News and virtual studios want a camera that sweeps from near the floor to above the presenters, with every move repeatable from a control desk. Our service company rigs and maintains these studios and will build its own robotic camera crane jib: a wheeled base, a long boom and a motorised camera head.

The camera has to stay level as the boom rises. Crews change between a bare camera and a camera with a teleprompter, so the crane must adapt quickly to either load. One person steers it across the studio, then parks it firmly on a floor that may not be flat. Staff on either side of the machine, or at the desk, must be able to stop all motion. If the power fails, or the camera is taken off, the boom must not fall.

The camera fixes by two 3/8-16 screws. The prompter hangs on two 15 mm rods at 60 mm centres.

We are a machining and welding shop. We have no moulding or die-casting tools, and our press brake cannot fold a closed hoop.

| Need | Target or limit |
|---|---|
| Volume | 60 a year |
| Camera, prompter and mounts | 15 kg |
| Reach, base centre to camera pan axis, boom level | at least 2.1 m |
| Lens height, camera level | 0.6 m or lower, to 2.6 m or higher |
| Pan of boom and of camera | ±170° each |
| Camera tilt | ±90° |
| Speed, all four motions | 60°/s |
| Boom, rest to full speed | 1.5 s |
| Width when rolling | at most 1.4 m |
| Mass, ready to shoot | at most 270 kg |
| Longest piece, broken down for the van | 2.3 m |
| Supply | 230 V, 600 W continuous |

# The design

**What the load does to a two-metre boom**

1. *Load cases.* I allow 12 kg for the head and 5 kg for the boom's nose. With 15 kg of payload, 32 kg hang 2.0 m out: 32 × 9.81 × 2.0 = 628 N m about the tilt axis. Inertia in pan is about 250 kg m², so full speed (1.05 rad/s) in 1.5 s asks for 250 × 1.05 / 1.5 = 175 N m.

2. *Balance with weights.* Motors alone would have to hold 628 N m all day. Iron discs sit 900 mm behind the pivot instead. Each is 8.7 kg and worth 8.7 × 9.81 × 0.9 = 77 N m. Eight balance the full load, and fewer suit a bare camera. Single discs leave at most about 38 N m for the drive.

**A boom that is stiff but comes apart**

3. *Section.* The boom is 6061 tube, 120 × 80 × 3 mm. At the front cradle bolts, the most heavily loaded drilled section, bending is about 615 N m on 33,500 mm³, or 18 MPa. Stiffness decides: 314 N on the 1.8 m overhang bends it 3.9 mm, which means about 8 Hz for the tube alone. An 80 × 80 × 3 tube would sag 10 mm and swing at 5 Hz.

4. *Joints.* One 3.0 m tube would not fit the van. A front joint alone would do, but a tail joint also leaves only 1185 mm of tube in the housing. Two flat splice plates in each joint are drawn against the side walls by 16 M10 screws, so nothing depends on the tube's bore.

**Keeping the camera level**

5. *A parallelogram.* A 6 mm stainless rod runs above the boom between two upright 130 mm arms. A levelling motor at the nose would need about 120 N m (27 kg at 405 mm, and the nose's own weight), and each kilogram there costs 2.2 kg of counterweight. The rod pulls 120 / 0.13 = 920 N level and 920 / cos 50° = 1430 N fully raised, which is 71 MPa in its M6 thread. Arms of 100 mm would let the rod touch the tube at the upper buffer. Needle bearings in the rod's eyes keep friction from bending the thread. A turnbuckle trims the level.

**Moving it without visible play**

6. *Boom drives.* Both axes use a 400 W servo motor, a 3:1 toothed belt and a 100:1 strain wave unit. Torque is 1.27 × 300 × 0.66 = 250 N m, and 60°/s needs 3000 rpm. A planetary gearbox with 5 arcmin of play would let the camera wander 3.5 mm. A 23-bit encoder reads each output directly. The drives' current is limited so that peak torque stays at 400 N m, for the dolly's sake.

7. *A fork round the boom.* Two 15 mm cheeks, 124 mm apart, stand on a 15 mm floor. The tilt reducer carries the near side. A hollow trunnion in a 6009 bearing carries the far side and passes the cables. Its outer ring floats, so the far cradle plate can close on the tube.

8. *Holding.* Each motor's 1.3 N m brake holds 390 N m at the boom. Removing the payload frees 15 × 9.81 × 2.0 = 294 N m. For loading, a 10 mm pin at 150 mm radius locks the boom level.

**Letting the camera look straight down**

9. *Underslung L-shaped head.* Hanging the camera gains low shots. The lens axis stands 128 mm to one side of the pan axis, so the camera's back swings up beside the pan drive. Both head axes use a 0.6 N m frameless motor and a size 20 strain wave unit: 0.6 × 100 × 0.67 = 40 N m. A slide brings the bare camera close to balance. With the prompter an estimated 7 N m remains on the tilt drive, still to be tested.

**Standing still on a studio floor**

10. *Dolly and column.* Four 100 × 50 × 2 mm steel legs carry 305 mm wheels and four M16 jacks. The nearest tipping line is 377 mm from the column axis: 223 × 9.81 × 0.377 = 825 N m. Peak tilt torque and the overhanging head ask 400 + 120 = 520 N m, before the rod's share in a hard stop. The tilt buffers ask more: they stop the boom's 110 J within 4°, so 110 / 0.07 = 1570 N m on average, which would lift the dolly. Before release, softer ones with about 9° of stroke (110 J / 705 N m) must replace them; only 4° is free past either pair, so their place has to be worked out. The column is 140 × 4 mm aluminium tube.

11. *Cables, power and stopping.* Pan is limited, so the power and control cables twist inside the column and need no slip ring. The prompter's video lead hangs in a slack loop outside it. A 48 V supply under the dolly keeps mains out of the moving parts. It gives 600 W, and 2000 W for 5 s while the boom gathers speed. Two stop loops run through the desk's button and one on each side of the housing. The desk's button comes with the crane, wired to the desk's cable with one opening contact in each loop. Either loop stops the drives and closes the brakes.

**Making 60 a year**

- Steel dolly: sawn tube and laser-cut plate, welded; bores reamed or tapped afterwards.
- Knuckles, the housing's cover walls and monitor bracket: laser-cut and bent. Each cover wall is two halves welded on top, because the brake cannot close the hoop.
- Cheeks, floor, cradle plates, nose arm and head cases: milled from aluminium plate. Dowels and diamond pins locate the cheeks and the head's corner.
- Spindle, trunnion, mounts, pins and axles: turned.
- Weights: 480 a year, enough for a sand-casting pattern. The rim is drafted 2° from its middle.
- Boom caps: printed in ASA.
- Bought: reducers, motors, brakes, encoders, belts, bearings, wheels, jacks, drives and supply.

**Assembly and service**

- Weld and coat the dolly and column; fit steering, wheels, jacks and supply.
- Build the pan drive on the housing floor, add the cheeks, then bolt the spindle to the column.
- Fit the tilt motor, looms and covers. The encoders stand on their own bridges, so covers come off without losing a zero.
- Lower the root tube between the cradle plates; add tail and front.
- Fit nose and rod, and lock the boom level.
- Hang the head and plug it in at the nose. Add weights in step with the load.

**Check against the brief**

| Target | Verdict |
|---|---|
| 60 a year | met: no injection moulds or dies, only a casting pattern for the weights |
| 15 kg payload | met: eight discs give 8 × 77 = 616 of the 628 N m, and the 250 N m drive carries the rest |
| Reach 2.1 m | met: 2000 + 405 = 2405 mm |
| Lens 0.6 to 2.6 m | met: 0.54 m at -25° of boom, 2.91 m at +50° |
| Camera level, quick change of load | level met by the rod's equal arms, accuracy to be tested; the prompter's 6.4 kg takes two discs (126 / 77 = 1.6), but the time for a change is still to be measured |
| Boom pan ±170° | met in travel; missed in its end stop, which can't halt the boom from full speed |
| Camera pan ±170° | met with the bare camera, except beyond +120° when looking up past 45°; missed with the prompter: -160° to +125°, or -140° to +90° looking up |
| Camera tilt ±90° | met with the bare camera, within that pan limit and with the boom above -20°; missed below that, and with the prompter, whose hood limits looking up to 30° |
| 60°/s | met: 10 rpm × 300 = 3000 rpm, the boom motors' full rated speed; the head's need 10 × 100 = 1000 rpm, and their rated 100 W / 0.6 N m = 167 rad/s is 1590 rpm |
| 1.5 s to full speed | about 1.05 s in pan and 200 × 1.05 / (250 - 38) = 1.0 s in tilt, at rated torque; to be tested |
| Width 1.4 m | met: 1257 mm over the axle ends, about 1350 mm over the tyres at full steering lock |
| Mass 270 kg | met: an estimated 223 kg, and 238 kg even if the whole payload is counted on top |
| Longest piece 2.3 m | met: 2025 mm, the assembled levelling rod |
| 230 V, 600 W | met: steady moves take under 400 W, about 440 W from the mains at 90% efficiency; peak demand to be tested |
| Steering and parking | met: one tiller, and four jacks that reach about 100 mm below the wheels; missed if the boom meets its tilt buffers at full speed, which would lift the dolly until softer ones are fitted |
| Repeatable moves from the desk | not shown: encoders read the boom's outputs, but the give between them and the lens has to be worked out and measured |
| Camera and prompter mounts | met: two 3/8-16 screws, two 15 mm rods at 60 mm centres |
| Stop from both sides and desk | met on each side of the housing, by a button in both loops; open at the desk until its button is in the model |
| No fall without power or camera | missed if the tilt belt breaks: the brake holds 390 against at most 294 + 38 = 332 N m, but only through that belt; before release the tilt brake must therefore move from the motor to the reducer's input, as 1.3 × 3 = 3.9 N m, and room for it has to be worked out, as only 4 mm are free between pulley and encoder bridge |

Weak spots:

- Below -20° of boom, the camera may look down only 25°, to clear the floor. The controller enforces this and the prompter's limits. A longer nose and head arm would ease the prompter's, but add overhang and bring the camera nearer the floor. Can your studios work within these pan and tilt limits?
- Peak torque exceeds the reducers' ratings: 400 against 345 N m at the boom, 105 against 52 N m at the head. The maker's short-term limits must be confirmed.
- The pan stop's sleeve is only 4 mm thick. At full speed it would meet about 137 J, so it is a backstop for a slowed boom; the controller and limit switches must act first. The switches trip only 1° before it, yet braking at 400 N m takes 137 / 400 = 0.34 rad, or 20°. Free pan of ±170° leaves only 360 - 340 = 20° for lug, post and buffers, too little for a fixed post. Before release, a stop that swings between two buffers must replace post and sleeve, and halt the boom from full speed with the motor still driving. The stroke of its buffers, and the load that they put on the dolly, have to be worked out. The model has neither this stop, nor the moved tilt brake, nor the softer tilt buffers yet: it still shows the post and sleeve, the brake on the motor, and the stiff buffers. The desk's button isn't drawn either.

design.py (build123d, millimetres) builds the pieces and their assembly, and ends with product, the parts list, where each made piece names the folder of its shop programs. Part 1 of 5:

FILE: design.py
"""Robotic camera crane: steerable dolly, column, drive housing, levelled boom and underslung pan and tilt head."""

import math
from functools import cache

from build123d import *


# ---------------------------------------------------------------- pose
DOLLY_YAW, BOOM_TILT, HEAD_PAN, HEAD_TILT = -19, 38, -8, -10
PAN_SWING, TILT_LOW, TILT_HIGH, HEAD_PAN_SWING, HEAD_TILT_SWING = 170, -25, 50, 170, 90
OVERRUN = 2  # past each end of its range the boom meets a buffer

# ---------------------------------------------------------------- dolly
WHEEL_D, WHEEL_W, RIM_D, WHEEL_RIBS = 305, 75, 250, 6
AXLE_Z = WHEEL_D / 2
FRONT_X, REAR_X, KINGPIN_Y, AXLE_Y = 385, -515, 477, 527
LEG_W, LEG_H, LEG_R, LEG_Z, LEG_START = 50, 100, 6, 160, 65
LEG_WALL = 2
LEG_TOP, LEG_BOTTOM = LEG_Z + LEG_H / 2, LEG_Z - LEG_H / 2
FRONT_ANGLE, FRONT_REACH = math.degrees(math.atan2(KINGPIN_Y, FRONT_X)), math.hypot(FRONT_X, KINGPIN_Y)
REAR_ANGLE, REAR_REACH = 135, -REAR_X * math.sqrt(2)
HUB_D, HUB_T, HUB_HOLE, BELLY_D, BELLY_T = 330, 10, 130, 230, 4
AXLE_PLATE_T = AXLE_Y + REAR_X
AXLE_D, AXLE_COLLAR, WHEEL_HUB_W, AXLE_SPIGOT = 20, 15, 66, 8
WHEEL_BEARING, BEARING_PRESS, AXLE_WASHER = (20, 42, 12), 0.02, (13, 26, 5)  # 6004
KNUCKLE_T, KNUCKLE_W, KNUCKLE_GAP, KNUCKLE_BEND = 8, 60, 106.2, 10
KNUCKLE_H = KNUCKLE_GAP + 2 * KNUCKLE_T
KINGPIN_D, BUSH_D, BUSH_L, BUSH_FLANGE = 16, 20, 20, 2
KINGPIN_SHIM = 1  # chosen at assembly, to leave the bent knuckle 0.2 of end play
LINK_Z, LINK_W, LINK_T, LINK_PIN_D = LEG_Z - KNUCKLE_H / 2, 40, 8, 12
PIN_PLAY, KINGPIN_PLAY = 0.1, 0.7  # a pin's nut seats on its shoulder, and leaves the joint free; the bent knuckle's height varies by 0.5
STEERING_ARM, BAR, BAR_WALL, BAR_Z = 120, 30, 2, 123
BRACE_X, TIE_X, TILLER_SWING = 315, FRONT_X + STEERING_ARM, 30  # the wheels follow to 47 degrees
TILLER_W, TILLER_TAIL, TILLER_STOP_X, STOP_PLATE_W, TILLER_SLOT = 60, 96, -50, 180, 18
TILLER_STOP_Y = (TILLER_W / 2 + 8) / math.cos(math.radians(TILLER_SWING)) - TILLER_STOP_X * math.tan(math.radians(TILLER_SWING))
HANDLE_X, HANDLE_Z, HANDLE_D, HANDLE_L, HANDLE_LEAN, HANDLE_SWING = 610, 150, 25, 630, 52, 153  # let down, the grips lie just over the floor, which takes a foot's weight before the tiller does
HANDLE_WALL, HANDLE_HEEL, HANDLE_SLEEVE_D, HANDLE_SLEEVE_WALL = 3, 20, 12, 1.5
GRIP_BAR_D, GRIP_BAR_L, GRIP_D, GRIP_L = 30, 250, 35, 105
LUG_T, LUG_GAP, LUG_L, LUG_H, LUG_STOP = 6, 26, 100, 64, 36
JACK_BOSS, JACK_D, JACK_NECK, JACK_L, JACK_FRONT, JACK_REAR = 30, 16, 26, 345, 550, 640
JACK_PAD_D, JACK_PAD_H, JACK_NUT = 70, 17, (50, 12)
JACK_SOLE, JACK_PIVOT = 4, (14, 8)
JACK_TURNS = (LEG_BOTTOM - JACK_NECK) / 2
SUPPLY_L, SUPPLY_W, SUPPLY_H, SUPPLY_AT, SUPPLY_EAR = 165, 70, 72, 186, 14
SUPPLY_HOLES = (SUPPLY_L / 2 + SUPPLY_EAR / 2, 27)
EARTH_AT = (68, 70)

# ---------------------------------------------------------------- column
COLUMN_D, COLUMN_Z, COLUMN_TOP = 140, LEG_TOP + HUB_T, 1122
COLUMN_WALL, CROWN_RECESS, SPIGOT = 4, 9, 3  # the tube ends inside the crown, with room for the weld under the spindle's spigot
FOOT_T, FOOT_CIRCLE, CROWN_D, CROWN_T, CROWN_CIRCLE = 10, 290, 230, 12, 200
GUSSET_T, GUSSET_R, GUSSET_KNEE, GUSSET_H = 6, 160, 210, 435
COLLAR_D, COLLAR_L, LOOM_HOLE, LOOM_Z = 160, 45, 24, 330
BUBBLE_SIZE, BUBBLE_R, BUBBLE_ANGLE, STRAP_Z, STRAP_W, STRAP_T, STRAP_ANGLE = (20, 10), 148, -55, 860, 16, 1.5, 30
SPINDLE_FLANGE, SPINDLE_NECK, FLAG_R = 22, 165, 99
SPINDLE_WEB = 14
PAN_STOP_R, PAN_LUG_T, PAN_LUG_ANGLE, STOP_POST, STOP_SLEEVE = 146, 20, -90, (40, 28), (18, 26, 20)
PAN_LUG_W = 2 * PAN_STOP_R * math.sin(math.radians(PAN_SWING + OVERRUN)) - STOP_SLEEVE[1]

# ---------------------------------------------------------------- boom pan and tilt joints, z from the reducer's output face
OUTPUT_D, OUTPUT_CIRCLE, PILOT = 140, 116, 3  # size 40 hollow strain wave unit
CASE_D, CASE_CIRCLE, CASE_Z, CASE_TOP = 175, 160, 18, 52
INPUT_D, INPUT_BORE, INPUT_CIRCLE, INPUT_TOP = 59, 46, 52.5, 79
WALL_Z, WALL_T = 5, 15  # the floor or cheek that the unit is screwed to
BELT_PITCH, BELT_LINE, BELT_W, BELT_T, PULLEY_TEETH, PINION_TEETH = 5, 0.57, 15, 1.7, 60, 20  # HTD 5M
PULLEY_D, PINION_D = (teeth * BELT_PITCH / math.pi - 2 * BELT_LINE for teeth in (PULLEY_TEETH, PINION_TEETH))
GROOVE_D, GROOVE_SINK, GROOVE_FLARE, TOOTH_TIP = 3.2, 0.6, 6, 0.45
PULLEY_Z, PULLEY_W, PULLEY_RECESS = 68, 20, 4.5
PAN_CENTRES, TILT_CENTRES = 120.8, 260.6  # belts of 450 and 725 mm
MOTOR_W, MOTOR_L, MOTOR_PILOT, MOTOR_CIRCLE, MOTOR_SHAFT, MOTOR_SHAFT_L = 60, 120, 50, 70, 14, 30  # 60 mm servo flange
MOTOR_PLATE_T, MOTOR_POSTS, PINION_Z, POST_D = 6, (20, 56), 10, 12
PAN_MOTOR_Z, TILT_MOTOR_Z = PULLEY_Z + PULLEY_W + PINION_Z, PULLEY_Z - PINION_Z
PAN_POST, TILT_POST = PAN_MOTOR_Z - MOTOR_PLATE_T - WALL_Z - WALL_T, TILT_MOTOR_Z - WALL_Z - WALL_T
BRIDGE_POSTS, SENSE_TUBE_D, SENSE_TUBE_BODY, SENSE_TUBE_BORE, SENSE_TUBE_PRESS = (90, 40), 40, 43, 35, 0.05
ENCODER_D, ENCODER_H, ENCODER_CIRCLE, ENCODER_HUB_D, ENCODER_HUB_H = 80, 20, 88, 50, 30
SENSE_TUBE_TOP = PAN_MOTOR_Z + ENCODER_HUB_H + 1
IDLER_BEARING, IDLER_BALL, IDLER_Z, TRUNNION_T, TRUNNION_BORE, IDLER_FLANGE, IDLER_FLOAT = (45, 75, 16), 8.7, 22, 14, 32, 14, 1.5  # 6009
SWITCH_D, SWITCH_L, SWITCH_GAP, PAN_TRIP, TILT_TRIP = 8, 45, 1, 4, 6  # M8 x 1 inductive switches; a flag's edge trips them 1 degree outside the range, ahead of the buffers
DRIVE_SIZE, DRIVE_HOLES, DRIVE_DROP = (118, 76, 28), (54, 28), 145
BUFFER_D, BUFFER_H, BUFFER_X, BUFFER_Y, BUFFER_BAR, BUFFER_SCREWS = 40, 28, 140, 41, (50, 20), 15
BUFFER_SEATS = ((TILT_HIGH + OVERRUN, -BUFFER_X), (TILT_LOW - OVERRUN, BUFFER_X))  # the boom's tilt, and where along it the buffers touch
LOCK_R, LOCK_LOBE, LOCK_THREAD, LOCK_PIN_D, LOCK_STROKE, LOCK_BODY = 150, 56, 20, 10, 12, 24  # index plunger M20 x 1.5

# ---------------------------------------------------------------- housing
PIVOT_Z, PAN_Z, HALF_L = 1640, 1190, 110
FLOOR_TOP = PAN_Z + WALL_Z + WALL_T
CHEEK_H, CHEEK_Y, EAR_W, EAR_H, EAR_ROOT = PIVOT_Z - FLOOR_TOP, 62, 40, 172, 96
OUTPUT_Y = CHEEK_Y - WALL_Z
CHEEK_SCREWS, CHEEK_DOWEL = (73.5, 100.5), 87
DIAMOND_D, DIAMOND_PLAY, DIAMOND_PRESS, DIAMOND_HOLE = 8, 0.03, 0.02, 10.5
NEAR_BOX, FAR_BOX, PANEL_T, SKIN, SKIN_BEND, SEAM = 149, 85, 4, 1.5, 2, 0.3
ROOF, BROW, NAPE, REAR_LEAN = 112, 36, (50, 54), 4  # the flat top, its front and rear bevels, and the rear wall, which leans out toward its foot
SKIRT_L, SKIRT_H = 42, 72
COVER_BAR, COVER_BAR_DROPS, BAND_SCREW_IN = 15, (20, 345), 25
TIE, TIE_DROP = 20, 310
APRON_FRONT, APRON_TOP, APRON_REAR, APRON_KNEE = 146, 210, 290, -40
SEAM_BAR_L, SEAM_SCREWS = 110, (45, 25)
HUB_CAP_D, HUB_CAP_H, HUB_CAP_FLANGE, HUB_CAP_CIRCLE, HUB_CAP_T = 120, 50, 150, 136, 3
HATCH_D = 100
SOCKET_X, SOCKET_DROPS, MAIN_SOCKET, STOP_AT = (-60, -10, 40), (157, 200, 243), (8, -308), (-98, -254)
FAR_SOCKET, VENT_DROP = (-60, -140), 60
BOARD_SIZE, BOARD_DROP, STANDOFF_L = (180, 100, 1.6), 80, 12
BOARD_HOLES = [(x, y, 0) for y, middle in ((-45, 0), (45, 45)) for x in (-85, middle, 85)]
SENSOR_PLUGS = ("near stop", "far stop", "pan limit 1", "pan limit 2", "tilt limit 1", "tilt limit 2", "level", "pan encoder", "tilt encoder")
PANEL_PLUGS = ("pendant", "accessory 1", "accessory 2", "lens", "service", "tracking 1", "tracking 2", "sync in", "sync out")
PLUGS = {"supply": (-70, 40), "drives sense": (20, 40), "head": (62, 39), "coil": (-30, 28), "network": (76, -22), "camera": (-36, -13), "monitor": (-66, -13),
         "tilt drive": (-12, 40), "pan drive": (-12, 32), "desk": (-74, -21),
         **{name: (x, -34) for name, x in zip(SENSOR_PLUGS, (-77, -63, -50, -37, -24, -11, 2, 15, 28))}, **{name: (x, -44) for name, x in zip(PANEL_PLUGS, (-60, -44, -30, -14, 14, 28, 42, 56, 70))}}
NETWORK_PEGS = [(PLUGS["network"][0] + side * 11.43 / 2, -26, 0) for side in (-1, 1)]  # pegs of the RJ45 jack
LEVEL_SIZE, LEVEL_PITCH, LEVEL_AT = (48, 30, 14), 40, (88, 122)
CONTACTOR_SIZE, CONTACTOR_PITCH, CONTACTOR_AT = (58, 37, 56), 70, (-15, -135)
CHOPPER_SIZE, CHOPPER_PITCH, CHOPPER_AT = (94, 41, 35), 106, (78, -155)
FUSES_SIZE, FUSES_PITCH, FUSES_AT = (84, 50, 34), 96, (-6, -190)

# ---------------------------------------------------------------- boom, x from the tilt axis
BOOM_H, BOOM_W, BOOM_R = 120, 80, 8
BOOM_WALL = 3
ROOT_AFT, ROOT_FORE, RING_T, TAIL_END, NOSE_X, TIP = -330, 855, 15, -960, 2000, 2040
RING_LIP, CUFF_T, CUFF_H, CUFF_W = 4, 20, 152, 104
SPLICE_H, SPLICE_T, SPLICE_SCREWS, SPLICE_SCREW_Z, SPLICE_END, RING_OPENING = 100, 12, (35, 90), 35, 15, (74.6, 100.6)
SIDE_KNOB = RING_T / 2 + SPLICE_SCREWS[-1]  # from the middle of the ring; it holds the tail on its plates while the screws go in
KNOB_X, BOW_X, BOW_Y, BOW_PITCH, BOW_H, BOW_W = -493, 1857, -20, 94, 38, 20
RIVET_NUT_D, RIVET_NUT_L, RIVET_NUT_HEAD = 11, 16, (15, 1.5)
CRADLE_L, CRADLE_H, CRADLE_T, CRADLE_HUB, CRADLE_BOLTS, CROSS_SLEEVE_D = 450, BOOM_H, 20, 156, (200, 35), 18
CRADLE_SQUEEZE = 0.6  # the sleeves are so much shorter than the tube is wide, so that a narrow tube is clamped too
BARREL_D, NOSE_BARREL_L, WEIGHT_BARREL_L = 50, 84, 114
WEIGHT_X, WEIGHT_D, WEIGHT_T, WEIGHT_DISH_D, WEIGHT_DISH, WEIGHTS = -900, 255, 40, 205, 14, 4
WEIGHT_DRAFT, WEIGHT_SLOPE, WEIGHT_ROUND, WEIGHT_BORE = 2, 14, 4, 30.5
WEIGHT_BAR_D, WEIGHT_BAR_L, WEIGHT_THREAD = 30, 480, 180  # M30 x 2; the nuts clamp one to four discs a side
WEIGHT_PIN_Y = 49
WEIGHT_Y = WEIGHT_BARREL_L / 2 - WEIGHT_DISH
WEIGHT_NUT_Y, WEIGHT_NUT_D, WEIGHT_NUT_L = WEIGHT_Y + WEIGHTS * WEIGHT_T - WEIGHT_DISH, 76, 40
LEVER_D, LEVER_Z, LEVER_L, LEVER_IN = 16, 28, 180, (WEIGHT_NUT_D - WEIGHT_BAR_D) / 2
CAP_LIP, CAP_PLUG, CAP_HOLE_Z, CAP_SLOT = 4, 12, -39, (48, 26)
MONITOR_X, MONITOR_LEAD_X, MONITOR_SIZE, SHELF_DROP, SHELF_T, SHELF_SCREWS = -600, -530, (205, 42, 180), 36, 3, ((0, 0), (40, 30))
SHELF_SLEEVE_D, SHELF_SLEEVE_WALL = 10, 1.5
LEVEL_ARM, ROD_D, ANCHOR_D, EYE_T, EYE_L, ROD_IN, ROD_THREAD = 130, 6, 14, 12, 45, 18, 45
EYE_D, EYE_BEARING_D, EYE_PRESS = 25, 20, 0.03  # needle bearing HK 1412 in a reamed seat
ANCHOR_PLAY, ANCHOR_SPACER_BORE = 0.01, 14.5  # the anchors are hardened shaft, ground h6: the needles run on them
TURNBUCKLE_L, TURNBUCKLE_IN, TURNBUCKLE_GAP = 80, 25, 30
TURNBUCKLE_X = NOSE_X - EYE_L - TURNBUCKLE_GAP - TURNBUCKLE_L
ROD_ENDS = (EYE_L - ROD_IN, TURNBUCKLE_X + TURNBUCKLE_IN)

# ---------------------------------------------------------------- nose, from its pivot
NOSE_GAP, NOSE_SIDE_T, NOSE_ARM_Z, NOSE_ARM_T, NOSE_ARM_START, NOSE_ARM_WAIST = 88, 10, 84, 20, 35, 50
NOSE_SCREWS, HEAD_X, NOSE_POST_W, NOSE_STRUT_W, NOSE_EYE_R = (50, 108, 166), 405, 38, 20, 22
NOSE_ARM_WINDOW, NOSE_LEVEL_X = (115, 200, 40), 72
NOSE_ARM_HOLE, BRACKET_X, BRACKET_ANGLE, BRACKET_W, BRACKET_SCREWS = 44, -105, (40, 4), 64, (24, 14)
NOSE_SOCKETS, NOSE_SOCKET_Y, NOSE_SOCKET_Z, PLUG_L = (20, 16), 16, 24, 55  # camera and head
MOUNT_D, MOUNT_H, MOUNT_CIRCLE, MOUNT_RECESS = 90, 38, 78, 20
HEAD_Z = NOSE_ARM_Z + 2 * PILOT - MOUNT_H

# ---------------------------------------------------------------- head joints, z from the reducer's output face
SMALL_OUTPUT_D, SMALL_OUTPUT_CIRCLE = 70, 54  # size 20 hollow strain wave unit
SMALL_CASE_D, SMALL_CASE_CIRCLE, SMALL_CASE_Z, SMALL_CASE_TOP, SMALL_COVER_D = 95, 86, 13, 33, 56
SMALL_INPUT_D, SMALL_INPUT_BORE, SMALL_INPUT_TOP = 30, 21, 52
CAN_D, CAN_FLANGE, CAN_TOP, CAN_CIRCLE = 77, 4, 68, 68.5
STATOR_D, STATOR_Z, STATOR_TOP, MAGNET_BORE, SHAFT_TAIL_D, RING_SEAT_D, SHAFT_TOP = 60, 48, 66, 36, 26, 24, 91
BRAKE_TOP, READER_CIRCLE, READER_TOP, READER_PILOT, MOTOR_LEAD_Z = 82, 50, 88, 44, 45
ROTOR_PRESS, CABLE_SLEEVE_D, CABLE_SLEEVE_WALL = 0.05, 18, 1

# ---------------------------------------------------------------- head
TUB_W, TUB_TOP, TUB_FLOOR, TUB_WALL, LID_T = 124, 58, 10, 7, 3
HEAD_SIDE, HEAD_DROP = 64, 390
CRADLE_W = 192  # from the tilt reducer to the lens axis: the camera's back swings up beside the pan drive, so that it can look straight down
BEAM_L, ARM_L = HEAD_SIDE + TUB_TOP, HEAD_DROP - TUB_TOP
CORNER_SCREWS, CORNER_DOWEL, CORNER_Y = (16, 47), 31.5, 46
BEAM_LID_SCREWS, ARM_LID_SCREWS = (0, 55), (130, 220, 310)
GEARCASE_W, GEARCASE_FOOT, GEARCASE_SHOULDER, GEARCASE_NECK, GEARCASE_R = 180, -105, 50, 110, 28  # the arm's lower end, round the tilt drive
COVER_H, COVER_BEVEL, COVER_WALL, COVER_ROOF, COVER_SCREWS, COVER_SCREW_Y, COVER_PAD = 44, 5, 5, 3, (-82, 45), 66, 16
HEAD_CAP_D, HEAD_CAP_BORE, HEAD_CAP_TOP, HEAD_CAP_CIRCLE, SINK_D = 108, 97, 122, 102.5, 6.8
HEAD_DRIVE_SIZE, HEAD_DRIVE_PITCH, HEAD_DRIVES = (60, 56, 16), 68, (125, 225)
BEAM_EXIT = (-10, 28)

# ---------------------------------------------------------------- camera cradle, from the head's tilt axis
UPRIGHT_T, UPRIGHT_SCREWS, PLATFORM_TOP, PLATFORM_T, PLATFORM_X = 20, (-75, -38, 38), -48, 12, (-135, 49)
SLIDE_SCREWS, SLIDE_TRAVEL = (-115, -90), (-5, 120)
CAMERA_PLATE_X, CAMERA_PLATE_W, CAMERA_PLATE_T, CAMERA_SCREWS = (-275, 83), 80, 10, (-255, -210)
TRIPOD_D, TRIPOD_PITCH, TRIPOD_L = 9.525, 25.4 / 16, 14  # 3/8-16 UNC camera thread
CAMERA_Z, LENS_Z, RISER_X, ROD_PITCH, RODS_Z, RODS_X = PLATFORM_TOP + CAMERA_PLATE_T, 80, 70, 60, -182, (-15, 470)  # 15 mm rods at 60 mm
ADAPTER_X, ADAPTER_W, ADAPTER_T, WEDGE_X, WEDGE_W, WEDGE_T = (-272, -100), 80, 22, (-190, -115), (50, 40), 10
CAMERA_BASE, WEDGE_LOCK = CAMERA_Z + ADAPTER_T, (WEDGE_X[0] - 3, ADAPTER_W / 2, CAMERA_Z + ADAPTER_T - WEDGE_T / 2)
CAMERA_FRONT, CAMERA_BACK, CAMERA_TOP, CAMERA_W, CAMERA_HANDLE = -95, -405, 182, 116, (-218, -80, 252)
SUPPORT_D, RISER_T, CARRIAGE_END, STOP_COLLAR = 15, 22, 412, (25, 12)  # collar DIN 705 A15
GLASS_FOOT, GLASS_ANGLE, GLASS_L, GLASS_W, FRAME_DEPTH = (132, -34), 47, 462, (370, 390), 32
HOOD_HUMP, SLEEVE_X, SLEEVE_D = (285, 112, 240), 85, (120, 160)  # the hump's place along the glass, its depth and its width
SCREEN_X, SCREEN_W, SCREEN_Z, TALENT_X, TALENT_W, TALLY_X = (212, 490), 380, -78, (140, 440), 170, (482, 550)
DECK_Z, TALENT_T = RODS_Z + 13, 14

# ---------------------------------------------------------------- threads and directions
PITCH = {3: 0.5, 4: 0.7, 5: 0.8, 6: 1, 8: 1.25, 10: 1.5, 12: 1.75, 16: 2}
CLEARANCE = {3: 3.4, 4: 4.5, 5: 5.5, 6: 6.6, 8: 9, 10: 11, 12: 13.5}
COUNTERBORE = {5: 10, 6: 11, 8: 15, 10: 18}
UP, DOWN, FORE, AFT, FAR, NEAR = (0, 0, 1), (0, 0, -1), (1, 0, 0), (-1, 0, 0), (0, 1, 0), (0, -1, 0)
SIDES = (-1, 1)  # near, far
BASE, TOP = (Align.CENTER, Align.CENTER, Align.MIN), (Align.CENTER, Align.CENTER, Align.MAX)
CUT = Mode.SUBTRACT


# ================================================================ features
def polar(r, angle, z=0):
    return r * math.cos(math.radians(angle)), r * math.sin(math.radians(angle)), z


def ring(count, circle, z=0, start=None):
    """A bolt circle; it straddles the x axis unless a start angle is given."""
    return [polar(circle / 2, (180 / count if start is None else start) + k * 360 / count, z) for k in range(count)]


def corners(x, y, z=0):
    return [(i * x, j * y, z) for i in SIDES for j in SIDES]


def holes(points, out, d, depth):
    """Plain holes, and threads that run through; out points from the face into the air."""
    with Locations(*[Plane(p, z_dir=out) for p in points]):
        Cylinder(d / 2, depth, align=TOP, mode=CUT)


def tapped(points, out, m, depth):
    """Blind threads, drilled three pitches deeper."""
    holes(points, out, m, depth)
    holes(points, out, round(m - PITCH[m], 1), depth + 3 * PITCH[m])


def counterbored(points, out, m, through):
    holes(points, out, CLEARANCE[m], through)
    holes(points, out, COUNTERBORE[m], m + 0.5)


def recess(z, out, d, depth, lead=0.5):
    """A round seat on the z axis, with its lead-in."""
    holes([(0, 0, z)], out, d, depth)
    with Locations(Plane((0, 0, z), z_dir=out)):
        Cone(d / 2, d / 2 + lead, lead, align=TOP, mode=CUT)


def drum(d, z0, z1, mode=Mode.ADD):
    with Locations((0, 0, z0)):
        Cylinder(d / 2, z1 - z0, align=BASE, mode=mode)


def block(xs, ys, zs, r=0, along=Axis.Z, mode=Mode.ADD):
    """A box between two x, two y and two z, its edges along one axis rounded."""
    box = Solid.make_box(*(b - a for a, b in (xs, ys, zs)), Plane((xs[0], ys[0], zs[0])))
    add(box.fillet(r, box.edges().filter_by(along)) if r else box, mode=mode)


def section(*points):
    """The half section of a turned piece from (diameter, z) corners; a third number chamfers that corner."""
    spots, outline = [Vector(p[0] / 2, 0, p[1]) for p in points], []
    for k, (p, spot) in enumerate(zip(points, spots)):
        beside = (spots[k - 1], spots[(k + 1) % len(spots)])
        outline += [spot + (other - spot).normalized() * p[2] for other in beside] if len(p) > 2 else [spot]
    return Face(Wire.make_polygon(outline))


def tube_section(w, h, wall, r, plane):
    with BuildSketch(plane) as profile:
        RectangleRounded(w, h, r)
        RectangleRounded(w - 2 * wall, h - 2 * wall, r - wall, mode=CUT)
    return profile.sketch


def hexagon(flats, z0, z1, mode=Mode.ADD):
    outline = Wire.make_polygon(ring(6, flats / math.cos(math.pi / 6), z0, start=0))
    add(Solid.extrude(Face(outline), (0, 0, z1 - z0)), mode=mode)


def at(frame, point=(0, 0, 0), out=UP, x=None):
    """The place in a frame whose z points along out."""
    return frame * Location(Plane(point, x_dir=x, z_dir=out))


# ================================================================ standard parts
@cache
def make_cap_screw(m, length):
    head, key = {3: (5.5, 2.5), 4: (7, 3), 5: (8.5, 4), 6: (10, 5), 8: (13, 6), 10: (16, 8), 12: (18, 10)}[m]
    with BuildPart() as p:
        revolve(section((0, -length), (m, -length, m / 10), (m, 0), (head, 0), (head, m, m / 10), (0, m)), Axis.Z)
        hexagon(key, 0.45 * m, m, CUT)
    return p.part


@cache
def make_button_screw(m, length):
    head, key = {3: (5.7, 2), 4: (7.6, 2.5), 5: (9.5, 3), 6: (10.5, 4), 8: (14, 5), 10: (17.5, 6)}[m]
    high = 0.55 * m
    with BuildPart() as p:
        revolve(section((0, -length), (m, -length, m / 10), (m, 0), (head, 0), (head, 0.15 * high), (0.9 * head, 0.45 * high), (1.25 * key, high), (0, high)), Axis.Z)
        hexagon(key, 0.4 * high, high, CUT)
    return p.part


@cache
def make_countersunk_screw(m, length):
    with BuildPart() as p:
        revolve(section((0, -length), (m, -length, m / 10), (m, -0.62 * m), (2.24 * m, 0), (0, 0)), Axis.Z)
        hexagon(2 * m / 3, -0.4 * m, 0, CUT)
    return p.part


@cache
def make_set_screw(m, length):
    with BuildPart() as p:
        revolve(section((0, -length), (m, -length, 0.12 * m), (m, 0), (0, 0)), Axis.Z)
        hexagon(m / 2, -0.4 * length, 0, CUT)
    return p.part


@cache
def make_nut(m, high, insert=0):
    flats = {6: 10, 8: 13, 10: 16, 12: 18}[m]
    with BuildPart() as p:
        hexagon(flats, 0, high)
        if insert:
            revolve(section((0, high), (0.94 * flats, high), (0.8 * flats, high + insert), (0, high + insert)), Axis.Z)
        drum(m, 0, high + insert, CUT)
    return p.part


@cache
def make_ring(bore, outside, high, z=0):
    """Washers, shims, bearing rings and other plain bought rings."""
    with BuildPart() as p:
        revolve(section((bore, z), (outside, z), (outside, z + high), (bore, z + high)), Axis.Z)
    return p.part


def make_inner_ring(bore, outside, width):
    return make_ring(bore, bore + 0.32 * (outside - bore), width)


def make_outer_ring(bore, outside, width):
    seal, race = bore + 0.32 * (outside - bore) + 0.1, outside - 0.32 * (outside - bore)
    with BuildPart() as p:
        revolve(section((seal, 0.3), (race, 0.3), (race, 0), (outside, 0), (outside, width), (race, width), (race, width - 0.3), (seal, width - 0.3)), Axis.Z)
    return p.part


@cache
def make_dowel(d, length):
    with BuildPart() as p:
        revolve(section((0, 0), (d, 0, d / 10), (d, length, d / 10), (0, length)), Axis.Z)
    return p.part


@cache
def make_diamond_pin(d, length):
    """Its shank is pressed in up to the head. The head is relieved to two lands that face along x, so that it only clocks what the round pin locates."""
    shank, head = d + DIAMOND_PRESS, DIAMOND_D - DIAMOND_PLAY
    with BuildPart() as p:
        revolve(section((0, 0), (shank, 0, d / 10), (shank, length / 2), (head, length / 2), (head, length, d / 10), (0, length)), Axis.Z)
        with BuildSketch(Plane.XY.offset(length / 2)):
            Rectangle(2 * head, 2 * head)
            Polygon((0.6 * head, 0), (0, 0.35 * head), (-0.6 * head, 0), (0, -0.35 * head), align=None, mode=CUT)
        extrude(amount=length / 2, mode=CUT)
    return p.part


@cache
def make_grommet(hole, wall):
    """Its outer lip lies on z = 0."""
    bore, lip = hole - 5, hole + 4
    with BuildPart() as p:
        revolve(section((bore, -wall - 4), (hole - 1, -wall - 4), (hole + 2, -wall - 1), (hole, -wall - 1), (hole, 0), (lip, 0), (lip, 2, 1), (bore, 2)), Axis.Z)
    return p.part


@cache
def make_rivet_nut():
    """Its head lies on z = 0; the bulge behind the wall is left off."""
    head, high = RIVET_NUT_HEAD
    with BuildPart() as p:
        revolve(section((8, -RIVET_NUT_L), (RIVET_NUT_D + 0.04, -RIVET_NUT_L, 0.5), (RIVET_NUT_D + 0.04, 0), (head, 0), (head, high), (8, high)), Axis.Z)
    return p.part


# ================================================================ dolly
def make_hub_plate():
    with BuildPart() as p:
        drum(HUB_D, 0, HUB_T)
        drum(HUB_HOLE, 0, HUB_T, CUT)
        holes(ring(8, FOOT_CIRCLE, HUB_T), UP, 10, HUB_T)
    return p.part


def make_belly_plate():
    """Ties the legs from below; its tongue carries the supply."""
    with BuildPart() as p:
        with BuildSketch() as plan:
            Circle(BELLY_D / 2)
            with Locations((SUPPLY_AT, 0)):
                RectangleRounded(SUPPLY_L + 2 * SUPPLY_EAR, SUPPLY_W, 8)
            fillet(plan.vertices().filter_by_position(Axis.X, 1, BELLY_D / 2), 15)
            Circle(HUB_HOLE / 2, mode=CUT)
        extrude(amount=BELLY_T)
        holes([(SUPPLY_AT + x, y, z) for x, y, z in corners(*SUPPLY_HOLES, BELLY_T)], UP, 4, BELLY_T)
        holes([(*EARTH_AT, 0)], DOWN, 5, BELLY_T)
    return p.part


def make_front_leg():
    with BuildPart() as p:
        extrude(tube_section(LEG_W, LEG_H, LEG_WALL, LEG_R, Plane.YZ.offset(LEG_START)), FRONT_REACH - LEG_W / 2 - LEG_START)
    return p.part


def make_rear_leg():
    with BuildPart() as p:
        extrude(tube_section(LEG_W, LEG_H, LEG_WALL, LEG_R, Plane.YZ.offset(LEG_START)), REAR_REACH)
        split(bisect_by=Plane((REAR_REACH, 0, 0), z_dir=(-1, 1, 0)))
    return p.part


def make_axle_plate():
    with BuildPart() as p:
        with BuildSketch():
            RectangleRounded(90, LEG_H + 14, 8)
            with Locations((0, AXLE_Z - LEG_Z)):
                Circle(AXLE_D / 2, mode=CUT)
        extrude(amount=AXLE_PLATE_T)
    return p.part


def make_kingpin_block():
    with BuildPart() as p:
        Box(LEG_W, LEG_W, LEG_H)
        holes([(0, 0, LEG_H / 2)], UP, BUSH_D, LEG_H)
    return p.part


def make_kingpin_bush():
    """As sold; pressing closes its bore by 0.03."""
    with BuildPart() as p:
        revolve(section((KINGPIN_D + 0.06, -BUSH_L), (BUSH_D + 0.04, -BUSH_L, 0.5), (BUSH_D + 0.04, 0), (30, 0), (30, BUSH_FLANGE), (KINGPIN_D + 0.06, BUSH_FLANGE, 0.5)), Axis.Z)
    return p.part


def make_jack_boss():
    with BuildPart() as p:
        Box(JACK_BOSS, JACK_BOSS, LEG_H)
        holes([(0, 0, LEG_H / 2)], UP, JACK_D + 1, LEG_H - 2 * JACK_D)
        holes([(0, 0, -LEG_H / 2)], DOWN, JACK_D, 2 * JACK_D)
    return p.part


def make_jack():
    """The spindle, which turns in its pad; z = 0 is the floor."""
    pivot, tip = JACK_PIVOT
    with BuildPart() as p:
        revolve(section((0, tip), (pivot, tip, 2), (pivot, JACK_PAD_H), (24, JACK_PAD_H), (24, JACK_NECK), (JACK_D, JACK_NECK), (JACK_D, JACK_L - 14, 1), (0, JACK_L - 14)), Axis.Z)
        hexagon(11, JACK_L - 14, JACK_L)
    return p.part


def make_jack_pad():
    pivot, tip = JACK_PIVOT
    with BuildPart() as p:
        revolve(section((0, JACK_SOLE), (JACK_PAD_D, JACK_SOLE), (JACK_PAD_D, JACK_SOLE + 4), (30, JACK_PAD_H - 0.2), (pivot + 0.1, JACK_PAD_H - 0.2), (pivot + 0.1, tip), (0, tip)), Axis.Z)
    return p.part


def make_jack_sole():
    with BuildPart() as p:
        revolve(section((0, 0), (JACK_PAD_D, 0, 1), (JACK_PAD_D, JACK_SOLE), (0, JACK_SOLE)), Axis.Z)
    return p.part


def make_jack_nut():
    """Run down by hand on the boss, it takes the play out of the thread."""
    d, high = JACK_NUT
    with BuildPart() as p:
        revolve(section((JACK_D, 0), (28, 0), (28, 2), (d, 2, 1), (d, high, 1), (JACK_D, high)), Axis.Z)
        holes(ring(12, d + 3, high), UP, 7, high)
    return p.part


def brace_reach(x):
    """Where a line across the dolly meets the inner side of a front leg."""
    return x * KINGPIN_Y / FRONT_X - LEG_W / 2 * FRONT_REACH / FRONT_X


def make_cross_brace():
    with BuildPart() as p:
        extrude(tube_section(BAR, BAR, BAR_WALL, 4, Plane.XZ), KINGPIN_Y, both=True)
        for side in SIDES:
            split(bisect_by=Plane((0, side * brace_reach(BRACE_X), 0), z_dir=(KINGPIN_Y, -side * FRONT_X, 0)))
        holes([(0, 0, BAR / 2)], UP, LINK_PIN_D + 0.1, BAR)
    return p.part


def make_stop_plate():
    """Stands out behind the cross brace."""
    with BuildPart() as p:
        with BuildSketch() as plan:
            with Locations((-BAR / 2, 0)):
                Rectangle(-TILLER_STOP_X, STOP_PLATE_W, align=(Align.MAX, Align.CENTER))
            fillet(plan.vertices().group_by(Axis.X)[0], 15)
        extrude(amount=LINK_T)
        holes([(TILLER_STOP_X, side * TILLER_STOP_Y, 0) for side in SIDES], DOWN, 10.2, LINK_T)
    return p.part


def make_tie_bar():
    with BuildPart() as p:
        extrude(tube_section(BAR, BAR, BAR_WALL, 4, Plane.XZ), KINGPIN_Y + 18, both=True)
        holes([(0, y, BAR / 2) for y in (-KINGPIN_Y, 0, KINGPIN_Y)], UP, LINK_PIN_D + 0.1, BAR)
    return p.part


def make_knuckle():
    """A clevis round the kingpin block; the stub axle stands in its web."""
    web, half = AXLE_Y - KINGPIN_Y, KNUCKLE_H / 2
    with BuildPart() as p:
        with BuildSketch(Plane.YZ):
            with BuildLine():
                FilletPolyline((-KNUCKLE_W / 2, half), (web, half), (web, -half), (-KNUCKLE_W / 2, -half), radius=KNUCKLE_BEND + KNUCKLE_T)
                offset(amount=KNUCKLE_T, side=Side.RIGHT)
            make_face()
        extrude(amount=KNUCKLE_W / 2, both=True)
        fillet(p.edges().filter_by(Axis.Z).group_by(Axis.Y)[0], 10)
        holes([(0, 0, half)], UP, KINGPIN_D, KNUCKLE_H)
        holes([(0, web, AXLE_Z - LEG_Z)], FAR, AXLE_D, KNUCKLE_T)
    return p.part


def make_steering_arm():
    with BuildPart() as p:
        with BuildSketch():
            with Locations((KNUCKLE_W / 2, 0)):
                Rectangle(STEERING_ARM - KNUCKLE_W / 2, LINK_W, align=(Align.MIN, Align.CENTER))
            with Locations((STEERING_ARM, 0)):
                Circle(LINK_W / 2)
        extrude(amount=LINK_T)
        holes([(STEERING_ARM, 0, LINK_T)], UP, LINK_PIN_D, LINK_T)
    return p.part


def make_stub_axle():
    journal = AXLE_COLLAR + WHEEL_HUB_W - 0.5
    with BuildPart() as p:
        revolve(section((0, -AXLE_SPIGOT), (AXLE_D - 0.1, -AXLE_SPIGOT, 1), (AXLE_D - 0.1, 0), (26, 0), (26, AXLE_COLLAR), (AXLE_D - 0.01, AXLE_COLLAR), (AXLE_D - 0.01, journal, 0.5),
                        (9.4, journal), (9.4, journal + 3), (12, journal + 3), (12, journal + 21, 1.3), (0, journal + 21)), Axis.Z)
    return p.part


def make_kingpin():
    shank = KNUCKLE_H + KINGPIN_PLAY
    with BuildPart() as p:
        revolve(section((0, 6), (26, 6, 1), (26, 0), (KINGPIN_D - 0.05, 0), (KINGPIN_D - 0.05, -shank, 0.5), (9.4, -shank), (9.4, -shank - 3), (12, -shank - 3),
                        (12, -shank - 21, 1.3), (0, -shank - 21)), Axis.Z)
    return p.part


def make_link_pin():
    """Passes an arm, a shim and a tube, whose underside lies at z = 0."""
    head, top = LINK_Z - BAR_Z + BAR / 2 - PIN_PLAY, BAR + PIN_PLAY
    with BuildPart() as p:
        revolve(section((0, head - 5), (20, head - 5, 1), (20, head), (LINK_PIN_D - 0.06, head), (LINK_PIN_D - 0.06, top, 0.5), (6.2, top), (6.2, top + 3), (8, top + 3),
                        (8, top + 14, 0.9), (0, top + 14)), Axis.Z)
    return p.part


def make_tiller():
    with BuildPart() as p:
        with BuildSketch():
            with Locations((-TILLER_TAIL, 0)):
                RectangleRounded(TILLER_TAIL + HANDLE_X - BRACE_X + LUG_L / 2 + 8, TILLER_W, 5, align=(Align.MIN, Align.CENTER))
            with Locations((TIE_X - BRACE_X + 2 - TILLER_SLOT / 2, 0)):
                SlotCenterToCenter(TILLER_SLOT, LINK_PIN_D + 0.2, mode=CUT)
        extrude(amount=LINK_T)
        holes([(0, 0, LINK_T)], UP, LINK_PIN_D, LINK_T)
    return p.part


def lug_holes():
    """The handle's pivot, and the two sleeves that it lies on, parked and pulled."""
    aside = math.degrees(math.asin((HANDLE_D + HANDLE_SLEEVE_D) / 2 / LUG_STOP))
    return [(0, 0, 0), polar(LUG_STOP, 90 + HANDLE_LEAN + aside), polar(LUG_STOP, 90 + HANDLE_LEAN - HANDLE_SWING - aside)]


def make_handle_lug():
    with BuildPart() as p:
        with BuildSketch() as side:
            with Locations((0, LINK_Z + LINK_T - HANDLE_Z)):
                Rectangle(LUG_L, LUG_H, align=(Align.CENTER, Align.MIN))
            fillet(side.vertices().group_by(Axis.Y)[-1], 14)
        extrude(amount=LUG_T)
        holes(lug_holes(), DOWN, 8.2, LUG_T)
    return p.part


def make_handle_sleeve():
    """Keeps the lugs apart under their bolts."""
    with BuildPart() as p:
        drum(HANDLE_SLEEVE_D, 0, LUG_GAP)
        drum(HANDLE_SLEEVE_D - 2 * HANDLE_SLEEVE_WALL, 0, LUG_GAP, CUT)
    return p.part


def make_handle():
    with BuildPart() as p:
        drum(HANDLE_D, -HANDLE_HEEL, HANDLE_L)
        drum(HANDLE_D - 2 * HANDLE_WALL, -HANDLE_HEEL, HANDLE_L, CUT)
        holes([(0, HANDLE_D / 2, 0)], FAR, HANDLE_SLEEVE_D + 0.2, HANDLE_D)
    return p.part


def make_plug(bore, outside, depth, hole=0):
    """A soft plug or edge sleeve in a tube's mouth at z = 0."""
    with BuildPart() as p:
        revolve(section((hole, -depth), (1.03 * bore, -depth, 0.8), (1.03 * bore, 0), (outside, 0), (outside, 2, 0.8), (hole, 2)), Axis.Z)
    return p.part


def make_grip_bar():
    with BuildPart() as p:
        drum(GRIP_BAR_D, -GRIP_BAR_L / 2, GRIP_BAR_L / 2)
        drum(GRIP_BAR_D - 4, -GRIP_BAR_L / 2, GRIP_BAR_L / 2, CUT)
        holes([(GRIP_BAR_D / 2, 0, 0)], FORE, HANDLE_D, GRIP_BAR_D / 2)
    return p.part


def make_grip():
    with BuildPart() as p:
        revolve(section((GRIP_BAR_D - 1, -GRIP_L), (GRIP_D, -GRIP_L, 1), (GRIP_D, 3, 2), (0, 3), (0, 0), (GRIP_BAR_D - 1, 0)), Axis.Z)
    return p.part


def make_wheel_hub():
    """Cast alloy centre of a bought wheel; z = 0 is its middle, +z its outer side."""
    half, seat, width = WHEEL_HUB_W / 2, WHEEL_BEARING[1] - BEARING_PRESS, WHEEL_BEARING[2]
    with BuildPart() as p:
        revolve(section((seat, -half), (58, -half, 1), (62, 12), (RIM_D - 16, 12), (RIM_D - 12, -half), (RIM_D, -half), (RIM_D, half), (RIM_D - 14, half, 1), (RIM_D - 22, 22),
                        (64, 26), (58, half, 1), (seat, half), (seat, half - width), (37, half - width), (37, width - half), (seat, width - half)), Axis.Z)
        with PolarLocations((RIM_D + 44) / 4, WHEEL_RIBS, 15):
            with Locations((0, 0, 2)):
                Box((RIM_D - 68) / 2, 6, 54)
    return p.part


def make_tyre():
    with BuildPart() as p:
        with BuildSketch(Plane.XZ) as tread:
            with Locations((RIM_D / 2, 0)):
                Rectangle((WHEEL_D - RIM_D) / 2, WHEEL_W, align=(Align.MIN, Align.CENTER))
            fillet(tread.vertices().group_by(Axis.X)[-1], 16)
            chamfer(tread.vertices().group_by(Axis.X)[0], 4)
        revolve(axis=Axis.Z)
    return p.part


def make_supply():
    """Hangs from z = 0 by its flanges; the mains cord enters at +x, 48 V leave at -x."""
    with BuildPart() as p:
        block((-SUPPLY_L / 2, SUPPLY_L / 2), (-SUPPLY_W / 2, SUPPLY_W / 2), (-SUPPLY_H, -2))
        fillet(p.edges().group_by(Axis.Z)[0].filter_by(Axis.Y), 22)
        block((-SUPPLY_L / 2 - SUPPLY_EAR, SUPPLY_L / 2 + SUPPLY_EAR), (-SUPPLY_W / 2, SUPPLY_W / 2), (-2, 0), 8)
        holes(corners(*SUPPLY_HOLES), UP, CLEARANCE[4], 2)
        for side in SIDES:
            with Locations(Plane((side * SUPPLY_L / 2, 0, -SUPPLY_H / 2), z_dir=(side, 0, 0))):
                Cylinder(11, 14, align=BASE)
    return p.part


# ================================================================ column
def make_column():
    with BuildPart() as p:
        drum(COLUMN_D, 0, COLUMN_TOP - CROWN_RECESS - COLUMN_Z)
        drum(COLUMN_D - 2 * COLUMN_WALL, 0, COLUMN_TOP, CUT)
        holes([(-COLUMN_D / 2, 0, LOOM_Z - COLUMN_Z)], AFT, LOOM_HOLE, 10)
    return p.part


def make_bubble_level():
    d, high = BUBBLE_SIZE
    with BuildPart() as p:
        revolve(section((0, 0), (d, 0), (d, high, 1), (d - 5, high), (d - 5, high - 1), (0, high - 1)), Axis.Z)
    return p.part


def make_cable_strap():
    """Goes round the column, and round a lead that lies on it at +x."""
    with BuildPart() as p:
        for grow, mode in ((STRAP_T, Mode.ADD), (0, CUT)):
            drum(COLUMN_D + 2 * grow, 0, STRAP_W, mode)
            block((0, COLUMN_D / 2 + 7 + grow), (-4 - grow, 4 + grow), (0, STRAP_W), 2 + grow, mode=mode)
    return p.part


def make_flange(d, thickness, circle):
    with BuildPart() as p:
        with BuildSketch():
            Circle(d / 2)
            Circle(COLUMN_D / 2 + 0.2, mode=CUT)
        extrude(amount=thickness)
        holes(ring(8, circle), DOWN, CLEARANCE[10], thickness)
    return p.part


def make_foot_flange():
    return make_flange(HUB_D, FOOT_T, FOOT_CIRCLE)


def make_crown_flange():
    return make_flange(CROWN_D, CROWN_T, CROWN_CIRCLE)


def make_gusset():
    root = COLUMN_D / 2
    with BuildPart() as p:
        with BuildSketch() as side:
            Polygon((root + 8, 0), (GUSSET_R, 0), (GUSSET_R, GUSSET_KNEE), (root + 10, GUSSET_H), (root, GUSSET_H), (root, 8), align=None)
            fillet(side.vertices().filter_by_position(Axis.Y, GUSSET_KNEE - 1, GUSSET_KNEE + 1), 100)
        extrude(amount=GUSSET_T)
    return p.part


def make_column_collar():
    with BuildPart() as p:
        revolve(section((COLUMN_D + 0.4, 0), (COLLAR_D, 0, 5), (COLLAR_D, COLLAR_L), (COLUMN_D + 0.4, COLLAR_L, 1)), Axis.Z)
    return p.part


def lug_screws(z):
    """The two crown screws that pass the spindle and hold the pan lug."""
    return [polar(CROWN_CIRCLE / 2, PAN_LUG_ANGLE + side * 180 / 8, z) for side in SIDES]


def crown_screws(z):
    return [spot for spot in ring(8, CROWN_CIRCLE, z) if all(math.dist(spot, other) > 1 for other in lug_screws(z))]


def make_pan_lug():
    """Lies on the spindle's flange against its neck."""
    half = [(70, 52), (104, 52), (PAN_STOP_R - 16, PAN_LUG_W / 2), (PAN_STOP_R + 10, PAN_LUG_W / 2)]
    with BuildPart() as p:
        with BuildSketch(Plane.XY.rotated((0, 0, PAN_LUG_ANGLE))) as plan:
            Polygon(*[(x, -y) for x, y in half], *half[::-1], align=None)
            fillet(plan.vertices(), 4)
            Circle(SPINDLE_NECK / 2 + 0.3, mode=CUT)
        extrude(amount=PAN_LUG_T)
        holes(lug_screws(0), DOWN, 10, PAN_LUG_T)
    return p.part


def make_stop_post():
    """Hangs under the housing's floor, which is z = 0."""
    (d, high), (nose, _, length) = STOP_POST, STOP_SLEEVE
    with BuildPart() as p:
        revolve(section((0, 0), (d, 0, 0.5), (d, high, 2), (nose, high), (nose, high + length + 2, 1), (0, high + length + 2)), Axis.Z)
        tapped([(0, 0, 0)], DOWN, 12, 18)
    return p.part


def make_pan_spindle():
    """Joins the column's crown to the output of the pan reducer; z = 0 lies on the crown."""
    seat = PAN_Z - COLUMN_TOP
    with BuildPart() as p:
        revolve(section((131, -SPIGOT), (COLUMN_D, -SPIGOT, 1), (COLUMN_D, 0), (CROWN_D, 0, 1), (CROWN_D, SPINDLE_FLANGE, 2), (SPINDLE_NECK, SPINDLE_FLANGE), (SPINDLE_NECK, seat + PILOT, 1),
                        (OUTPUT_D + 0.04, seat + PILOT, 0.5), (OUTPUT_D + 0.04, seat), (SENSE_TUBE_D, seat, 0.5), (SENSE_TUBE_D, seat - SPINDLE_WEB, 0.5), (131, seat - SPINDLE_WEB)), Axis.Z)
        holes(crown_screws(0), DOWN, 10, SPINDLE_FLANGE)
        holes(lug_screws(0), DOWN, 10.2, SPINDLE_FLANGE)
        holes(ring(8, OUTPUT_CIRCLE, seat), UP, CLEARANCE[8], SPINDLE_WEB)
        holes([(FLAG_R, 0, SPINDLE_FLANGE)], UP, 6, SPINDLE_FLANGE)
    return p.part

# ================================================================ boom pan and tilt drives
@cache
def make_reducer_output():
    with BuildPart() as p:
        revolve(section((INPUT_D + 0.2, 0), (OUTPUT_D, 0, 0.5), (OUTPUT_D, 30), (INPUT_D + 0.2, 30)), Axis.Z)
        holes(ring(8, OUTPUT_CIRCLE), DOWN, 8, 16)
    return p.part


@cache
def make_reducer_case():
    with BuildPart() as p:
        revolve(section((OUTPUT_D + 0.1, CASE_Z), (CASE_D, CASE_Z, 0.5), (CASE_D, CASE_TOP, 1), (OUTPUT_D, CASE_TOP), (OUTPUT_D, CASE_TOP + 10, 2), (INPUT_D + 0.1, CASE_TOP + 10),
                        (INPUT_D + 0.1, 30.1), (OUTPUT_D + 0.1, 30.1)), Axis.Z)
        holes(ring(8, CASE_CIRCLE, CASE_TOP), UP, CLEARANCE[6], CASE_TOP)
    return p.part


@cache
def make_reducer_input():
    with BuildPart() as p:
        revolve(section((INPUT_BORE, 2), (INPUT_D, 2), (INPUT_D, INPUT_TOP, 0.3), (INPUT_BORE, INPUT_TOP)), Axis.Z)
        holes(ring(6, INPUT_CIRCLE, INPUT_TOP), UP, 4, 10)
    return p.part


def pulley_rim(d, teeth):
    """HTD 5M: a round groove whose flanks open outward to rounded tips."""
    bottom, along, aside = Vector(d / 2 - GROOVE_SINK - GROOVE_D / 2, 0), Vector(polar(1, GROOVE_FLARE)), Vector(polar(1, GROOVE_FLARE + 90))
    foot = bottom + (GROOVE_D / 2, 0) + aside * GROOVE_D / 2
    flank = foot + along * (math.sqrt((d / 2 - TOOTH_TIP) ** 2 - (foot.dot(aside) + TOOTH_TIP) ** 2) - foot.dot(along))
    tip, other = (flank + aside * TOOTH_TIP).normalized() * d / 2, lambda v: Vector(v.X, -v.Y)
    with BuildLine(mode=Mode.PRIVATE) as tooth:
        ThreePointArc(other(foot), bottom, foot)
        for side in (Vector, other):
            Line(side(foot), side(flank))
            TangentArc(side(flank), side(tip), tangent=side(along))
        ThreePointArc(tip, polar(d / 2, 180 / teeth), other(tip).rotate(Axis.Z, 360 / teeth))
    return Face(Wire([edge.rotate(Axis.Z, k * 360 / teeth) for k in range(teeth) for edge in tooth.edges()]))


@cache
def make_pulley():
    """A hobbed stock pulley, which its maker bores for the reducer's input."""
    seat, web = INPUT_TOP - PULLEY_Z, PULLEY_W - PULLEY_RECESS
    with BuildPart() as p:
        extrude(pulley_rim(PULLEY_D, PULLEY_TEETH), PULLEY_W, dir=UP)
        recess(0, DOWN, INPUT_D + 0.04, seat)
        recess(PULLEY_W, UP, 62, PULLEY_RECESS)
        drum(INPUT_BORE, seat, web, CUT)
        holes(ring(6, INPUT_CIRCLE, web), UP, CLEARANCE[4], web - seat)
    return p.part


@cache
def make_pinion():
    """Flanged stock pulley, keyed, with a set screw opposite the key."""
    with BuildPart() as p:
        extrude(pulley_rim(PINION_D, PINION_TEETH), PULLEY_W, dir=UP)
        drum(36, 0, 1.5)
        drum(36, PULLEY_W - 1.5, PULLEY_W)
        drum(MOTOR_SHAFT + 0.02, 0, PULLEY_W, CUT)
        block((-MOTOR_SHAFT / 2 - 2.3, 0), (-2.5, 2.5), (0, PULLEY_W), mode=CUT)
        holes([(18, 0, PULLEY_W / 2)], FORE, 4, 12)
    return p.part


def make_belt(centres):
    """The belt's back, lying on the tips of both pulleys; its teeth are left off."""
    slope = math.degrees(math.acos((PULLEY_D - PINION_D) / 2 / centres))
    with BuildPart() as p:
        with BuildSketch():
            for grow, mode in ((BELT_T, Mode.ADD), (0, CUT)):
                large, small = (Vector(polar(d / 2 + grow, slope)) for d in (PULLEY_D, PINION_D))
                with BuildLine():
                    ThreePointArc((large.X, large.Y), (-PULLEY_D / 2 - grow, 0), (large.X, -large.Y))
                    ThreePointArc((centres + small.X, small.Y), (centres + PINION_D / 2 + grow, 0), (centres + small.X, -small.Y))
                    for side in SIDES:
                        Line((large.X, side * large.Y), (centres + small.X, side * small.Y))
                make_face(mode=mode)
        extrude(amount=BELT_W / 2, both=True)
    return p.part


@cache
def make_motor():
    """Servo motor with brake and encoder; its flange lies on z = 0, its two sockets face +y."""
    half = MOTOR_W / 2
    with BuildPart() as p:
        block((-half, half), (-half, half), (-MOTOR_L, 0), 3)
        holes(ring(4, MOTOR_CIRCLE + 8, -7), UP, 19, MOTOR_L)
        holes(ring(4, MOTOR_CIRCLE), UP, CLEARANCE[5], 7)
        drum(MOTOR_PILOT, 0, 3)
        for z in (-112, -80):
            block((-10, 10), (half, half + 12), (z, z + 22), 2)
        drum(MOTOR_SHAFT + 0.1, -30, 3, CUT)
    return p.part


@cache
def make_motor_shaft():
    with BuildPart() as p:
        revolve(section((0, -29.9), (MOTOR_SHAFT, -29.9), (MOTOR_SHAFT, MOTOR_SHAFT_L, 0.5), (0, MOTOR_SHAFT_L)), Axis.Z)
        block((-MOTOR_SHAFT / 2 - 2, 0), (-2.49, 2.49), (PINION_Z, MOTOR_SHAFT_L - 2))
    return p.part


@cache
def make_motor_plate():
    """Slides on its slots to tension the belt."""
    with BuildPart() as p:
        with BuildSketch():
            RectangleRounded(2 * MOTOR_POSTS[0] + 30, 2 * MOTOR_POSTS[1] + 20, 8)
            Circle(MOTOR_PILOT / 2 + 0.1, mode=CUT)
            with Locations(*corners(*MOTOR_POSTS)):
                SlotCenterToCenter(8, CLEARANCE[5], mode=CUT)
        extrude(amount=MOTOR_PLATE_T)
        holes(ring(4, MOTOR_CIRCLE), DOWN, 5, MOTOR_PLATE_T)
    return p.part


def make_spacer(d, bore, length):
    with BuildPart() as p:
        revolve(section((bore, 0), (d, 0, 0.4), (d, length, 0.4), (bore, length)), Axis.Z)
    return p.part


def make_pan_post():
    return make_spacer(POST_D, 6, PAN_POST)


def make_tilt_post():
    return make_spacer(POST_D, 6, TILT_POST)


@cache
def make_encoder_bridge():
    x, y = BRIDGE_POSTS
    with BuildPart() as p:
        with BuildSketch():
            RectangleRounded(2 * x + 18, 2 * y + 18, 9)
            Circle(ENCODER_HUB_D / 2 + 1, mode=CUT)
            with Locations(*[(side * (x + 10), 0) for side in SIDES]):
                SlotOverall(90, 58, mode=CUT)
        extrude(amount=MOTOR_PLATE_T)
        holes(corners(x, y), DOWN, 6, MOTOR_PLATE_T)
        holes(ring(3, ENCODER_CIRCLE), DOWN, 3, MOTOR_PLATE_T)
    return p.part


def make_sense_tube(seat):
    """Brings a reducer's output angle through its hollow input to the encoder; it is pressed into its seat up to the shoulder."""
    foot, journal = SENSE_TUBE_D + SENSE_TUBE_PRESS, PAN_MOTOR_Z - 2
    with BuildPart() as p:
        revolve(section((SENSE_TUBE_BORE, -seat), (foot, -seat, 0.5), (foot, 0), (SENSE_TUBE_BODY, 0), (SENSE_TUBE_BODY, journal, 0.5), (SENSE_TUBE_D, journal),
                        (SENSE_TUBE_D, SENSE_TUBE_TOP, 0.5), (SENSE_TUBE_BORE, SENSE_TUBE_TOP)), Axis.Z)
    return p.part
